**Souvenir keychain: "Macau"**

**Who it is for**
- Visitors who want a small, useful reminder of the city, bought on impulse in gift shops and carried daily with house keys.

**What it is**
- A keychain with a flat metal charm. The charm spells the city's name in five joined letters and shows a temple gate and a lion dance head.
- The artwork must read in bare metal. Colour may be added later.

**Volume**
- 20,000 a year of this one design.

**Size and mass**
- Charm: at most 65 x 30 mm, and 4.5 mm thick at its highest detail.
- Whole product pulled straight: at most 130 mm.
- Whole product: at most 22 g.

**Keys**
- Takes house keys with holes down to 4 mm and heads up to 2.5 mm thick.
- Keys go on and come off by hand, without tools.
- The charm hangs at least 25 mm clear of whatever carries the keys, and swings freely, so that it does not lever against a key in the lock.

**Loads**
- People drag the bunch out of a bag by the charm. It must hold a 70 N pull between keys and charm for 10 seconds, with nothing opening or staying bent.
- In a pocket the charm gets pressed at one end while the other is held. It must take 15 N on its far tip, square to its face, without staying bent.

**Environment**
- Sweaty hands, pockets, rain, and constant rubbing by keys.
- Bright metal finish, with no sharp edges and no joint that a key can wedge open.

## Design

**What the brief really loads**

Two cases govern. The first is the pull: 70 N runs from the keys through every joint to wherever the hand grips the charm. I size for 78 N, about a tenth more. The second is the press: 15 N on the far tip of a long, thin word made of separate letters. The joints between the letters will be narrow, so this case sets the charm's thickness.

**Fitting a gate, a lion and five letters into 65 mm**

Five equal letters in a row would get 13 mm each. A gate on one of them would be about half the size I want, and its 0.7 mm tile ends would fall below 0.4 mm. So the M becomes a large plate about 24 mm wide that carries the gate. The other four letters are about 11 to 13 mm high and step down to the right. That leaves room above the last three for a lion head about 17 mm wide, which also ties them together. The charm comes to 56 x 26 mm.

The letters are sunk fields, 0.3 mm deep, inside raised rims. The rims take the rubbing, and the fields can hold colour later. The gate stands up to 0.9 mm above the rims, so the charm is 3.9 mm thick at its highest point.

**The neck after the M**

All the other letters hang on the joint between the M and the first A, which is about 4.4 mm wide. The tip of the U is 32 mm away, so 15 N gives 480 Nmm. With a 2 mm body, 1.7 mm is left under the field. The section modulus is 4.4 x 1.7² / 6 = 2.1 mm³ and the stress about 226 MPa, which is past the 220 MPa or so at which cast zinc yields. With a 3 mm body, 2.7 mm is left, the modulus is 5.3 mm³ and the stress about 90 MPa, or nearly 100 MPa on top of the raised rims. The body is 3 mm.

Sharp notches between the letters would multiply that stress, crack the casting and chip the die. Five of them are therefore blended with a 0.5 mm radius.

**Getting the mass back**

A solid 3 mm charm is too heavy. Hollows 1.6 mm deep behind the gate and the lion remove about 500 mm³, or 3.4 g at 6.7 mg/mm³. The whole then weighs 20 g; without them it would pass 23 g. The thinnest floor left is 3 - 0.3 - 1.6 = 1.1 mm. The hollows stay away from the neck.

**Why the charm is cast**

Laser-cut or etched sheet gives crisp outlines but only one or two levels, and the gate has many. Stamping struggles to give deep relief and narrow openings together. Milling each charm is slow at 20,000 a year. Hot-chamber zinc die casting gives the outline, relief and openings in one shot, and the volume justifies an engraved steel die.

The process asks for one parting plane, at the back, and no undercuts. The outer edge has 3 degrees of draft, the through holes 4, the hollows 6, and the relief 6 or 20. The holes and hollows are cored from the back, so the casting stays on the ejectors' half. The metal enters at the thick left terrace of the gate. After clipping and tumbling, the face and the gate scar are buffed. Copper goes on before the nickel, because a nickel bath attacks bare zinc.

**Holding the keys**

A spring hook is quicker to use, but it has a gate that a hard pull or another key can open. A flat split ring has none. I buy a stock one, 30 mm outside, in hardened spring steel, with two turns each 2.7 mm wide and 1.4 mm thick. Across its rounded corners the double band measures 3.6 mm, so it passes a 4 mm key hole.

The section is thin in the direction in which the key parts the turns, and wide in the direction of the pull. If each turn carries half the pull as an open hook, the stress is 39 N x 13.65 mm / 1.54 mm³ = 346 MPa. Where the wire steps from one turn to the other, it is a round neck of 1.9 mm. If the neck takes a third of the pull, it sees 26 N x 14 mm / 0.67 mm³, about 540 MPa. Both are well below yield for hardened spring steel. A bevel under each end, 0.6 mm high, lets a fingernail or the key's edge start the lift.

**Hanging 25 mm clear**

A rigid bar would give the distance but lever against the keys. A cord would flex, but it wears on metal edges. A short curb chain flexes and lies flat. Each link is 7.8 mm long in 1.2 mm wire and adds 5.4 mm. Four links and two jump rings put the charm about 28 mm clear of the split ring. Three links would give under 23 mm.

The links are bright-drawn mild steel, nickel plated, and come as welded chain cut to length.

**Closing the jump rings**

Each jump ring is 8 mm outside in 1.2 mm wire. Its 5.6 mm bore must hold the split ring's 3.6 mm diagonal and a 1.2 mm link, 4.8 mm together.

Left open at the butt, the ring acts as a hook: 78 N x 3.4 mm / 0.17 mm³ is over 1,500 MPa, and it spreads. Wire of 1.6 mm would be strong enough, but at the same outside size it leaves a 4.8 mm bore with no play, and a key could still wedge the butt. So the butt is welded. The closed ring then sees 0.318 x 78 x 3.4 / 0.17, about 500 MPa, against about 750 MPa yield for half-hard stainless 304. Beside the weld the wire softens towards 210 MPa, and there the sum is 0.182 x 78 x 3.4 / 0.17 + 39 / 1.13, about 320 MPa. Stainless also means there is no plating for the pliers or the weld to spoil.

**Putting it together**

1. Inspect the plated charm and clear the eyelet.
2. Take a four-link length of chain.
3. Pass a jump ring, supplied open by 3.5 mm, round the split ring and through the first link. Twist it shut.
4. Pass the second through the last link and the charm's eyelet. Twist it shut.
5. Turn each butt to the side, clear of its neighbours, and fuse it with one pulse-arc spot.
6. Check the welds for gaps and burrs, and pull-test samples.

**Check against the brief**

- **Charm size, 65 x 30 x 4.5 mm:** met, at 56 x 26 x 3.9 mm.
- **Length, 130 mm:** met. Pulled straight to the tip of the U, it is about 116 mm.
- **Mass, 22 g:** met, at 20 g.
- **4 mm key hole:** met, with a 3.6 mm diagonal.
- **2.5 mm key heads, by hand:** to be tested. I estimate about 12 N for a 3 mm lift.
- **25 mm clear, swinging freely:** the distance is met, at about 28 mm. There is no swivel, so the chain passes on torque once its play is used up. If that levers a key in trials, a swivel must be added.
- **70 N pull:** missed at the jump rings by the sums above, and to be tested on the rest. The split ring has margin by the sums above. The jump rings don't beside the weld, where their wire is softer: they need thicker wire in a larger ring. I estimate that the links hold beyond 200 N. The charm's notch roots are tight too: I estimate up to about 215 MPa at 78 N, just under yield, with the lion's head held at its middle. A grip nearer its top bends the neck more: that must be worked out, and the neck widened if it yields.
- **15 N press:** to be tested. The neck sees nearly 100 MPa, well under yield, but the notch roots run higher, at an estimated 160 MPa. Someone sitting on the charm can still fold it; I estimate that this takes about 60 N at the tip.
- **Sweat, rain and rubbing:** to be tested on plated samples. The gate's relief stands highest and will show wear first.
- **No joint to wedge open:** missed at the split ring, whose bevelled ends a key can lift, as it must to go on. This stays open until the buyer says whether the ring may be excepted. Every other loop is welded or cast closed.
- **No sharp edges:** to be checked on the weld spots, the clipped gate and the charm's back edge, which is drawn square for tumbling to round.
- **Bright finish:** met, though the bare stainless jump rings may differ slightly in tone from the nickel.
- **Artwork in bare metal:** to be judged on plated samples. If the 0.3 mm fields don't read, they must go deeper.

design.py (build123d, millimetres) builds the pieces and their assembly, and ends with product, the parts list, where each made piece names the folder of its shop programs. Its other words: bodies: what moves as one, the first standing still; joints: a tree, each at 0 in the pose drawn; order: each copy with the way it comes from, and how far; show: about six seconds of the product at work; stands: false if it is held, hung or bolted down; slack: loose by nature, but captive; in_place: wound, tied or threaded where it sits; yearly: how many are made in a year; spec: the ratings, loads, sizes and flows of such a product.

FILE: design.py
"""Souvenir keychain: a die-cast letter charm on a curb chain and a flat split ring."""
import math

from build123d import *


# Stock split ring, shut by its own spring: both turns together pass the 4 mm hole of a house key
ring_d, band_w, band_edge_r = 30, 2.7, 0.4
band_t = 1.4
turn_gap = 0.04  # the turns touch, and are drawn apart to keep their seam
end_angle, end_r = 10, 0.3  # from the middle of the crank to each rounded end
lead_l, lead_h = 1.8, 0.6  # a bevel under each end, by which a key wedges it up
ring_r = (ring_d - band_w) / 2
turn_z = (band_t + turn_gap) / 2
neck_d = 1.9  # the wire stays round in the crank, and is pressed flat in the turns
crank = [  # sections from the upper turn to the middle: angle, height, width, thickness, edge radius
    (15, turn_z, band_w, band_t, band_edge_r), (12, turn_z, 2.6, band_t, 0.45), (8, turn_z, 2.3, band_t, 0.55),
    (4, 0.5, 2, 1.7, 0.8), (0, 0, neck_d, neck_d, 0.9)]

# Stock curb chain and jump rings. Their butts are welded, as open ones of this wire spread under the proof pull
wire_d = 1.2
jump_ring_d, weld_spot_d = 8, 1.35
link_l = 7.8
link_twist = 90
link_end_w, link_end_r = 4.4, 1.8  # widths between the corners of the wire's centre line
link_side_w, link_side_r = 4.5, 3
jump_ring_r = (jump_ring_d - wire_d) / 2
link_end = (link_l - wire_d) / 2

body_t = 3  # for the neck between the M and the A, which carries the rest of the word
field_depth = 0.3
edge_draft, core_draft, relief_draft, ornament_draft = 3, 4, 20, 6
rim_w, line_w, field_corner_r = 0.5, 0.25, 0.15  # the edge's draft leaves a rim 0.4 wide on top
hole_rim_w = 0.5
eyelet_at, eyelet_d = (-8.6, 20.2), 2.6
bar_at, bar_angle, bar_l, bar_pitch, bar_count = (36.1, 3.85), -17.5, 50, 1.68, 6  # raised bars across the C and the U
# The notches between the letters are blended, since sharp ones crack the casting and chip the die
blend_r, notches = 0.5, [(11.7, 14), (20.2, 12.4), (18.2, 4.2), (24.6, 13.5), (33.8, 0)]

# Outlines are corners (x, y, radius), clockwise in the letters; a half is mirrored about x = 0.
letter_m = [(-11.75, 5, 0), (-11.4, 19, 0.8), (-12, 20.9, 2), (-11.8, 22.5, 2), (-10.2, 23.3, 1), (-8.6, 23.7, 4),
            (-6.5, 22.8, 3), (-5.4, 21.9, 1.8), (-4.7, 19, 5), (-2.3, 15.5, 0), (2.6, 15.5, 0), (4.9, 18.9, 5),
            (6.3, 23.7, 1.6), (8.4, 24.1, 3), (11.2, 23, 3.5), (12.2, 20.4, 2.5), (11.2, 18.2, 2), (11.1, 5, 0)]
letter_a = [(0.2, 13.5, 0.6), (1.3, 12.2, 5), (2.5, 8.7, 7), (0.9, 1.3, 2.2), (0, -0.1, 0.3), (-3.2, 0.9, 0.3),
            (-1.1, 2.9, 5), (-0.2, 5.2, 1), (-2, 5.5, 1.2), (-5.4, 5.5, 1.6), (-5.2, 1.4, 0.3), (-8.2, 2.2, 0.6),
            (-8, 6.1, 10), (-5.4, 9.7, 2.5), (-2.7, 12.6, 9)]
counter_a = [(-4.1, 7.8, 0.3), (-2.7, 9.7, 9), (-0.6, 11.2, 0.8), (0.2, 9.9, 1.2), (0.1, 7.2, 0.3)]
letter_a_at = [(17.5, 4.1), (32.7, -0.7)]
letter_c = [(25.5, 10.9, 0.8), (22.4, 11.3, 2.8), (20.7, 8.3, 4), (21, 5.1, 2.2), (24.6, 4.5, 2.2), (26.1, 6.6, 0),
            (27.5, 5.6, 0), (25.1, 2.4, 3.5), (22.1, 2.3, 3.5), (18.6, 3.3, 4), (18, 6.9, 6), (18.6, 10.3, 6),
            (21.5, 12.9, 4.5), (24.5, 13.2, 5), (27.2, 11.9, 2.2), (28, 8.8, 1.2), (25.4, 9.4, 0.3)]
letter_u = [(36.1, 9.4, 0.3), (39, 8.5, 0.3), (36.7, 4.9, 9), (36.5, 2, 2.2), (36.9, 0.4, 1.6), (39.6, 0.3, 2),
            (41.4, 4.1, 9), (41.5, 7.7, 0.3), (44.2, 6.9, 0.6), (44, 4.4, 5), (43, 1, 10), (40.5, -2.6, 3.5),
            (37.2, -1.9, 1.2), (34.9, -1.1, 4), (33.2, 2.1, 4.5), (34.5, 6.6, 9)]

# Lion head, about the point between its eyes
lion_place = Location((34.6, 16.5), -19.5)
horn = [(-1.4, 6.3, 4), (-0.2, 7.7, 1.6), (1.5, 8.2, 0.8)]
head_half = [(2.3, 3.4, 0.7), (5.8, 5.5, 2), (7.6, 5.2, 1.6), (8.1, 3.5, 2.8), (7.7, 1.2, 3), (8.3, -0.4, 1.6), (7.3, -2.9, 1.2),
             (8.3, -4.5, 1.8), (7.7, -6.8, 3), (5.6, -8.3, 2.5), (3.9, -7.9, 0), (4, -9.8, 0)]
horn_field = [(-1.5, 4.9, 0.15), (-0.5, 6.9, 2.8), (0.9, 7.6, 0.3), (1.5, 4.9, 0.15), (0.1, 5.5, 2.2)]
brow = [(7.3, 2, 0.3), (7.5, 4.5, 1.2), (6.1, 4.9, 1), (4.4, 4.2, 5), (2.7, 2.3, 2.8), (1.6, 0.4, 0.4), (2, -0.6, 0.6), (5.5, 2.4, 2.8)]
eyelid = [(5.8, 1.6, 0.15), (7.1, 1.5, 1.4), (7.6, -0.2, 2.8), (7.2, -1.9, 2.5), (5, -3.5, 3), (2.7, -2.5, 0.2),
          (3, -1.4, 0.2), (4.4, -2.2, 1.8), (5.8, -1.5, 1.6), (6.6, 0, 2)]
eye = [(5.1, 1.4, 0.15), (6.1, 0.3, 1.2), (5.6, -1.3, 1.3), (3.9, -1.6, 1.2), (2.9, -0.3, 0.15)]
cheek = [(6.9, -2.9, 0.2), (6.8, -4.7, 0.8), (6.4, -6.1, 0.8), (3.9, -4, 4.5), (1.9, -3.6, 0.25), (2.1, -2.9, 0.25), (5, -3.9, 2.2)]
beard_half = [(2.9, -4.1, 4), (6.3, -6.7, 1.2), (7.3, -4.9, 0.15), (7.7, -5.1, 0.15), (7.2, -6.7, 2), (4.9, -7.8, 2.5), (1.5, -6.2, 0)]
mouth_half = [(0.15, -3, 0.15), (0.8, -2.1, 0.3), (1.8, -2.7, 0.4), (1, -3.8, 1)]
frown_half = [(0.3, 0.4, 0.4), (2, 3.5, 0.2), (2.6, 3.1, 0.2), (1.2, 0.7, 3), (0.7, -0.8, 0.15), (0.2, -0.4, 0.2)]
jewel_half = [(1.2, 4.8, 1.2), (1.5, 3, 1.3), (0.3, 1.3, 0.4)]
lion_dots = [(0, 3.3, 1.3), (4.4, 0, 1), (1.75, -1.4, 1.1)]  # x, y, d of the gem, pupils and nostrils

# Temple gate, right half
terrace_x = 12
gate_half = [(5.9, 0.6, 0.2), (5.9, -0.1, 0.2), (terrace_x, -0.1, 0.3), (terrace_x, 7, 0.3), (10.9, 7, 0.3), (10.9, 5.8, 0.15),
             (8, 5.8, 0.15), (8, 7, 0.3), (7.2, 7, 0.15), (7.2, 12.3, 0.15), (9.2, 12.9, 0.15), (7.2, 13.5, 1),
             (4.1, 13.5, 0.15), (4.1, 13.9, 0.15), (5.3, 14, 0.4), (5.3, 15, 0.4), (4.6, 15.1, 0.15), (4.4, 16.2, 0.3),
             (0.9, 16.2, 0.2), (0.9, 17.2, 0.6), (0.4, 17.5, 0.3), (0.4, 18.2, 0.3), (0.7, 18.6, 0.4), (0.4, 19.3, 0.4)]
ridge_half = [(5.8, 15.5, 1.6), (6.7, 17.3, 1), (5.9, 18.3, 0.2), (5.5, 17.9, 0.2), (6.1, 17.2, 0.5), (5.4, 16.05, 1.1)]
roof_hook = [(6.6, 13.1, 0), (7.2, 13.1, 0), (7.1, 14.3, 0.2), (8, 13.8, 0.15), (8.1, 14.2, 0.15), (6.7, 15.3, 0.25)]
ridge_h, roof_hook_h = 0.5, 0.25
door_w, door_y, door_depth, door_frame_h = 5.2, (3.8, 10.05), 0.45, 0.7
gate_blocks = [  # x from, x to, y from, y to, height over the rims
    (0, 7.1, 3.9, 12.2, 0.2),  # wall
    (0, 4.1, 3.95, 11, 0.5),  # door pier
    (0, 3.35, 4, 10.7, door_frame_h),  # door frame
    (0, 4, 11.05, 13.9, 0.55),  # name tablet
    (0, 5.1, 14, 15, 0.45),  # main eave
    (0, 4.45, 14.7, 15.7, 0.25),  # main roof
    (4.1, 7.05, 11.15, 12.15, 0.45),  # frieze
    (3.7, 7.2, 10.35, 11.1, 0.45),  # cornice
    (5.95, 6.7, 4.05, 10.7, 0.4),  # pilaster
    (4.35, 5.9, 5.8, 10.25, 0.45),  # tall panel
    (4.25, 5.9, 4.5, 5.6, 0.45),  # plinth
    (4.2, 7.7, 12.5, 13.3, 0.25),  # side roof
    (5.5, 6.1, 13, 14.4, 0.15),  # roof figure
    (6.25, 7.15, 0.9, 6.5, 0.6),  # stair cheek
    (6.2, 7.55, 0.2, 1.4, 0.7),  # pedestal
    (7.2, 7.95, 3.05, 6.9, 0.5),  # inner post
    (11, 11.75, 3.05, 6.9, 0.5),  # outer post
    (7.6, 11.3, 3.15, 5.7, 0.25),  # balustrade
    (8.2, 10.75, 3.8, 5.3, 0.55),  # its panel
]
step_w, step_y, step_pitch, step_count, step_h, step_drop = 13, 0.85, 0.8, 4, 0.54, 0.1
brick_y, course_pitch, brick_h, joint_w = 0.15, 0.95, 0.3, 0.1
brick_joints = [(7.55, 10.2, 11.8), (7.55, 8.7, 11.8), (7.55, 10.2, 11.8)]
tile_d, tile_pitch = 0.7, 0.85
tile_rows = [(0, 14.5, 11, 0.75), (0, 15.2, 10, 0.5), (6.2, 12.85, 5, 0.5)]  # x, y, count, height
knobs = [(0, 16.7, 1.25, 0.6), (0, 17.7, 0.45, 0.3), (0, 18.7, 0.8, 0.45),  # x, y, d, height: the finial,
         (6.7, 4.5, 1.3, 0.85), (6.7, 1.8, 1.5, 0.9), (6.85, 0.8, 0.8, 0.9)]  # and the stone guardians

# The back is hollowed behind the gate and the lion, to even the wall and keep the casting on the ejectors' half
hollow_depth, hollow_draft, hollow_r = 1.6, 6, 0.6
gate_hollow = [(-10, 14.6, 1.5), (6.5, 14.6, 3), (9, 8, 6), (10.2, 5, 6), (10.2, 2, 1.5), (-10, 2, 1.5)]
lion_hollow_half = [(2.2, 1.9, 2), (6.6, 4.2, 1.2), (6.6, -1, 4), (5.6, -5.2, 2)]
ejector_d, ejector_depth = 1.5, 0.1  # the pins stand a little proud, and leave their marks
ejectors = [(-7.2, 17.2), (8.6, 21), (-10.4, 1), (10.4, 1), (17.2, 16.2), (21.5, 3.8), (32.2, 0.9), (39, -0.9), (42.8, 5.8), (37, 22.3)]

ring_pose = (-46.9, -1.4, 2.15, 12.1, -2.8, -0.6)
jump_ring_poses = [(-32.8, 2.5, 3.3, 3, -1, 50), (-6.7, 4.2, 3.8, -16, -4, -65)]
link_poses = [(-27.7, 2.9, 3.2, 6, 1, 69), (-22.5, 3.8, 3, 8, 5, 73), (-17.3, 4.8, 3.1, 8, -1, 75), (-12, 5.2, 3.3, 2, -13, 73)]
eyelet_pose = (-3.5, 3.7, 2.01, 0.6, -0.3, 5.6)


def place(pose):
    return Location(pose[:3], pose[3:], Intrinsic.ZYX)


def flipped(corners):
    return [(-x, y, r) for x, y, r in reversed(corners)]


def whole(half):
    return half + flipped(half)


def both_sides(x, y):
    return [(side, y) for side in sorted({-x, x})]


def inset(corners, by):
    """The corners of a clockwise outline, moved inward."""
    points, moved = [Vector(c[:2]) for c in corners], []
    for i, (point, (_, _, r)) in enumerate(zip(points, corners)):
        u, v = (point - points[i - 1]).normalized(), (points[(i + 1) % len(points)] - point).normalized()
        point += (u + v).cross(Vector(0, 0, by / (1 + u.dot(v))))
        moved.append((point.X, point.Y, max(r + by if u.cross(v).Z > 0 else r - by, field_corner_r)))
    return moved


def outline(corners):
    """The face inside a polygon with rounded corners."""
    with BuildSketch() as sketch:
        with BuildLine():
            FilletPolyline([c[:2] for c in corners], radius=[c[2] for c in corners], close=True)
        make_face()
    return sketch.sketch


def disc(d):
    return Face(Wire.make_circle(d / 2))


def drafted(shape, height, angle, true_at=0):
    with BuildPart() as prism:
        extrude(shape, height, dir=(0, 0, 1))
        draft(prism.faces().filter_by(Plane.XY, reverse=True), Plane.XY.offset(true_at), angle)
    return prism.part


def plate(shape):
    return drafted(shape, body_t, edge_draft, body_t / 2)


def raised(shape, height=0, angle=relief_draft):
    """Relief that stands on the floor of the fields, from its outline at the rims and its height over them."""
    return Pos(Z=body_t - field_depth) * drafted(shape, field_depth + height, angle, field_depth)


def sunk(shape, depth=field_depth):
    """The room of a recess, from its outline at the rims."""
    return drafted(shape, depth, relief_draft).mirror(Plane.XY.offset(body_t / 2))


def blend(shapes, notch):
    """The web in the notch between two outlines, with a round root that is tangent to both."""
    first, second = (shape.wire() for shape in ShapeList(shapes).sort_by_distance(notch)[:2])
    centre = Vector(first.offset_2d(blend_r).intersect(second.offset_2d(blend_r)).sort_by_distance(notch)[0])
    a, b = (wire.closest_points(centre)[0] - centre for wire in (first, second))
    root = (a + b).normalized() * blend_r
    with BuildSketch() as web:
        with BuildLine():
            ThreePointArc(a, root, b)
            Polyline(b, 2 * b, 5 * root, 2 * a, a)
        make_face()
    return Pos(centre) * web.sketch


def block(x0, x1, y0, y1):
    """A rectangle of the gate's right half; one that starts at 0 spans the middle."""
    return outline([(x0 or -x1, y0, 0), (x1, y0, 0), (x1, y1, 0), (x0 or -x1, y1, 0)])


def knob(d, height):
    with BuildPart() as dome:
        add(raised(disc(d), height, ornament_draft))
        fillet(dome.edges().sort_by(Axis.Z)[-1], d / 4)
    return dome.part


def lion_fields():
    with BuildPart() as fields:
        pairs = [corners for side in (brow, eyelid, eye, cheek) for corners in (side, flipped(side))]
        singles = [horn_field, *map(whole, (jewel_half, frown_half, mouth_half, beard_half))]
        add([sunk(outline(corners)) for corners in pairs + singles])
        for x, y, d in lion_dots:
            with Locations(both_sides(x, y)):
                add(raised(disc(d + 2 * line_w)), mode=Mode.SUBTRACT)
                add(sunk(disc(d)))
    return lion_place * fields.part


def temple_gate():
    steps = [(0, step_w / 2, step_y + i * step_pitch, step_y + (i + 1) * step_pitch - joint_w, step_h - i * step_drop)
             for i in range(step_count)]
    bricks = [(x0 + joint_w / 2, x1 - joint_w / 2, brick_y + i * course_pitch, brick_y + (i + 1) * course_pitch - joint_w, brick_h)
              for i, joints in enumerate(brick_joints) for x0, x1 in zip(joints, joints[1:])]
    with BuildPart() as gate:
        add([raised(block(*sides), height) for *sides, height in gate_blocks + steps + bricks])
        add(raised(outline(roof_hook), roof_hook_h, ornament_draft))
        mirror(about=Plane.YZ)
        add([plate(outline(whole(gate_half))), raised(outline(whole(ridge_half)), ridge_h, ornament_draft)])
        with Locations((0, 0, door_frame_h)):
            add(sunk(block(0, door_w / 2, *door_y), door_depth), mode=Mode.SUBTRACT)
        for x, y, count, height in tile_rows:
            with Locations(both_sides(x, y)), GridLocations(tile_pitch, 0, count, 1):
                add(knob(tile_d, height))
        for x, y, d, height in knobs:
            with Locations(both_sides(x, y)):
                add(knob(d, height))
    return gate.part


def letter_field(corners, barred=False):
    """The sunk field inside a letter's rim, with or without raised bars across it."""
    with BuildPart() as field:
        add(sunk(outline(inset(corners, rim_w))))
        if barred:
            with Locations(Location(bar_at, bar_angle)), GridLocations(0, bar_pitch, 1, bar_count):
                add(raised(Face.make_rect(bar_l, line_w)), mode=Mode.SUBTRACT)
    return field.part


def charm_front():
    """Each letter overlaps the ones before it, and shares its rim with them."""
    lion = lion_place * outline(horn + whole(head_half))
    shapes = [lion, *map(outline, (letter_m, letter_c, letter_u)), *(Pos(at) * outline(letter_a) for at in letter_a_at)]
    with BuildPart() as front:
        add([plate(shape) for shape in shapes])
        add([plate(blend(shapes, notch)) for notch in notches])
        add([lion_fields(), letter_field(letter_m)], mode=Mode.SUBTRACT)
        with Locations(eyelet_at):
            add(raised(disc(eyelet_d + 2 * hole_rim_w)))
        for at, next_letter in zip(letter_a_at, (letter_c, letter_u)):
            with Locations(at):
                add(plate(outline(letter_a)))
                add(letter_field(letter_a), mode=Mode.SUBTRACT)
                add(raised(outline(inset(counter_a, -hole_rim_w))))
            add(plate(outline(next_letter)))
            add(letter_field(next_letter, barred=True), mode=Mode.SUBTRACT)
        add(temple_gate())
    return front.part


def charm_cores():
    """What is cored from the back: the hollows, the eyelet, the counters of the two As, and the ejectors' marks."""
    openings = [Pos(eyelet_at) * disc(eyelet_d), *(Pos(at) * outline(counter_a) for at in letter_a_at)]
    with BuildPart() as cores:
        for hollow in (outline(gate_hollow), lion_place * outline(whole(lion_hollow_half))):
            add(drafted(hollow, hollow_depth, hollow_draft))
        fillet(cores.edges().group_by(Axis.Z)[-1], hollow_r)
        add([drafted(opening, body_t, core_draft, body_t) for opening in openings])
        with Locations(ejectors):
            add(drafted(disc(ejector_d), ejector_depth, core_draft))
    return cores.part


def make_charm():
    with BuildPart() as charm:
        add(charm_front())
        add(charm_cores(), mode=Mode.SUBTRACT)
    return charm.part


def band_section(angle, z, width, thickness, edge_r):
    """A section of the split ring's wire, flush with its outside."""
    with BuildSketch(Rot(Z=angle) * Plane.XZ.location) as section, Locations(((ring_d - width) / 2, z)):
        RectangleRounded(width, thickness, edge_r)
    return section.sketch


def make_split_ring():
    """The upper turn, its end just short of the crank on +x, and the same turn upside down below it."""
    sections = [band_section(*row) for row in crank] + [band_section(-angle, -z, *sizes) for angle, z, *sizes in crank[-2::-1]]
    with BuildPart() as ring:
        revolve(sections[0], Axis.Z, 360 - crank[0][0] - end_angle)
        fillet(ring.faces().filter_by(GeomType.PLANE).sort_by(Axis.Y)[0].edges(), end_r)
        with BuildSketch(Rot(Z=-end_angle) * Plane.YZ.location):
            Polygon((-lead_l, 0), (lead_l, 0), (lead_l, 2 * lead_h), align=None)
        extrude(amount=ring_d, mode=Mode.SUBTRACT)
        add(ring.part.rotate(Axis.X, 180))
        loft(sections)
    return ring.part


def make_link():
    """An oval twisted about its length, which lies along x: one side, and the same turned over."""
    half_twist = math.radians(link_twist / 2)
    x, y, z = link_end, link_end_w / 2 * math.cos(half_twist), link_end_w / 2 * math.sin(half_twist)
    with BuildPart() as link:
        with BuildLine():
            side = FilletPolyline((x, 0, 0), (x, y, -z), (0, link_side_w / 2, 0), (-x, y, z), (-x, 0, 0),
                                  radius=[link_end_r, link_side_r, link_end_r])
        with BuildSketch(Plane(side @ 0, z_dir=side % 0)):
            Circle(wire_d / 2)
        sweep()
        add(link.part.rotate(Axis.X, 180))
    return link.part


def make_jump_ring():
    """As fitted: twisted shut, with a spot of weld on its butt."""
    with BuildPart() as ring:
        Torus(jump_ring_r, wire_d / 2)
        with Locations((0, jump_ring_r)):
            Sphere(weld_spot_d / 2)
    return ring.part


charm_place = place(eyelet_pose) * Pos(-Vector(eyelet_at))

if __name__ == "__main__":
    link, jump_ring = make_link(), make_jump_ring()
    assembly = Compound(children=[
        place(ring_pose) * make_split_ring(),  # Split ring-1
        *[place(pose) * jump_ring for pose in jump_ring_poses],  # Jump ring
        *[place(pose) * link for pose in link_poses],  # Link
        charm_place * make_charm(),  # Charm-1
    ])

chain = ["Split ring-1", "Jump ring-1", "Link-1", "Link-2", "Link-3", "Link-4", "Jump ring-2", "Charm-1"]
bodies = ["split ring", "upper jump ring", "link 1", "link 2", "link 3", "link 4", "lower jump ring", "charm"]
pivots = [place(ring_pose) * Pos(X=ring_r), *[place(pose) * Pos(X=-link_end) for pose in link_poses],
          place(link_poses[-1]) * Pos(X=link_end), place(jump_ring_poses[1]) * Pos(X=jump_ring_r)]
swinging = ["link 2", "link 3", "link 4"]

product = {
    "name": "Souvenir keychain",
    "yearly": 20000,
    "pieces": {
        "Charm": {"folder": "charm", "material": "zinc", "finish": "nickel"},
        "Split ring": {"bought": "flat split key ring 30 x 2.7 x 2.8, hardened and tempered, 5 um nickel",
                       "material": "spring steel", "finish": "nickel"},
        "Link": {"bought": "welded curb chain 1.2 x 7.8, bright-drawn wire, 5 um nickel, in lengths of four links",
                 "material": "mild steel S235", "finish": "nickel"},
        "Jump ring": {"bought": "jump ring 8 x 1.2, half-hard, polished, supplied open by 3.5",
                      "material": "stainless steel 304", "finish": "stainless steel"},
    },
    "bodies": {body: [copy] for body, copy in zip(bodies, chain)},
    # The upper jump ring also slides all round the split ring
    "joints": [{"name": body, "type": "ball", "on": before, "moves": body, "at": pivot.position, "axis": [0, 0, 1], "slack": True}
               for before, body, pivot in zip(bodies, bodies[1:], pivots)],
    # The chain comes linked from its maker. Each jump ring is closed once with pliers, and a pulse-arc spot fuses its butt;
    # it is stainless, so that there is no plating to crack or burn
    "order": [{"put": ["Link-1"]}, *[{"put": [copy], "in_place": "threaded"} for copy in chain[3:6]],
              {"put": ["Split ring-1"], "from": [-1, 0, 0], "travel": 20}, {"put": ["Jump ring-1"], "in_place": "opened"},
              {"put": ["Charm-1"], "from": [1, 0, 0], "travel": 20}, {"put": ["Jump ring-2"], "in_place": "opened"}],
    "show": [{"move": {f"{body}.turn": angle for body in swinging}, "seconds": 1.5} for angle in (10, -10, 10, 0)],
    "stands": False,  # it is held, or hangs from its keys
    "spec": {"size": [111, 32, None], "grams": 20,  # the proof pull, with the charm held by the lion's head
             "loads": [{"on": "Charm-1", "newtons": 78, "way": [1, 0, 0], "at": (charm_place * lion_place * Pos(Z=body_t - field_depth)).position}]},
}
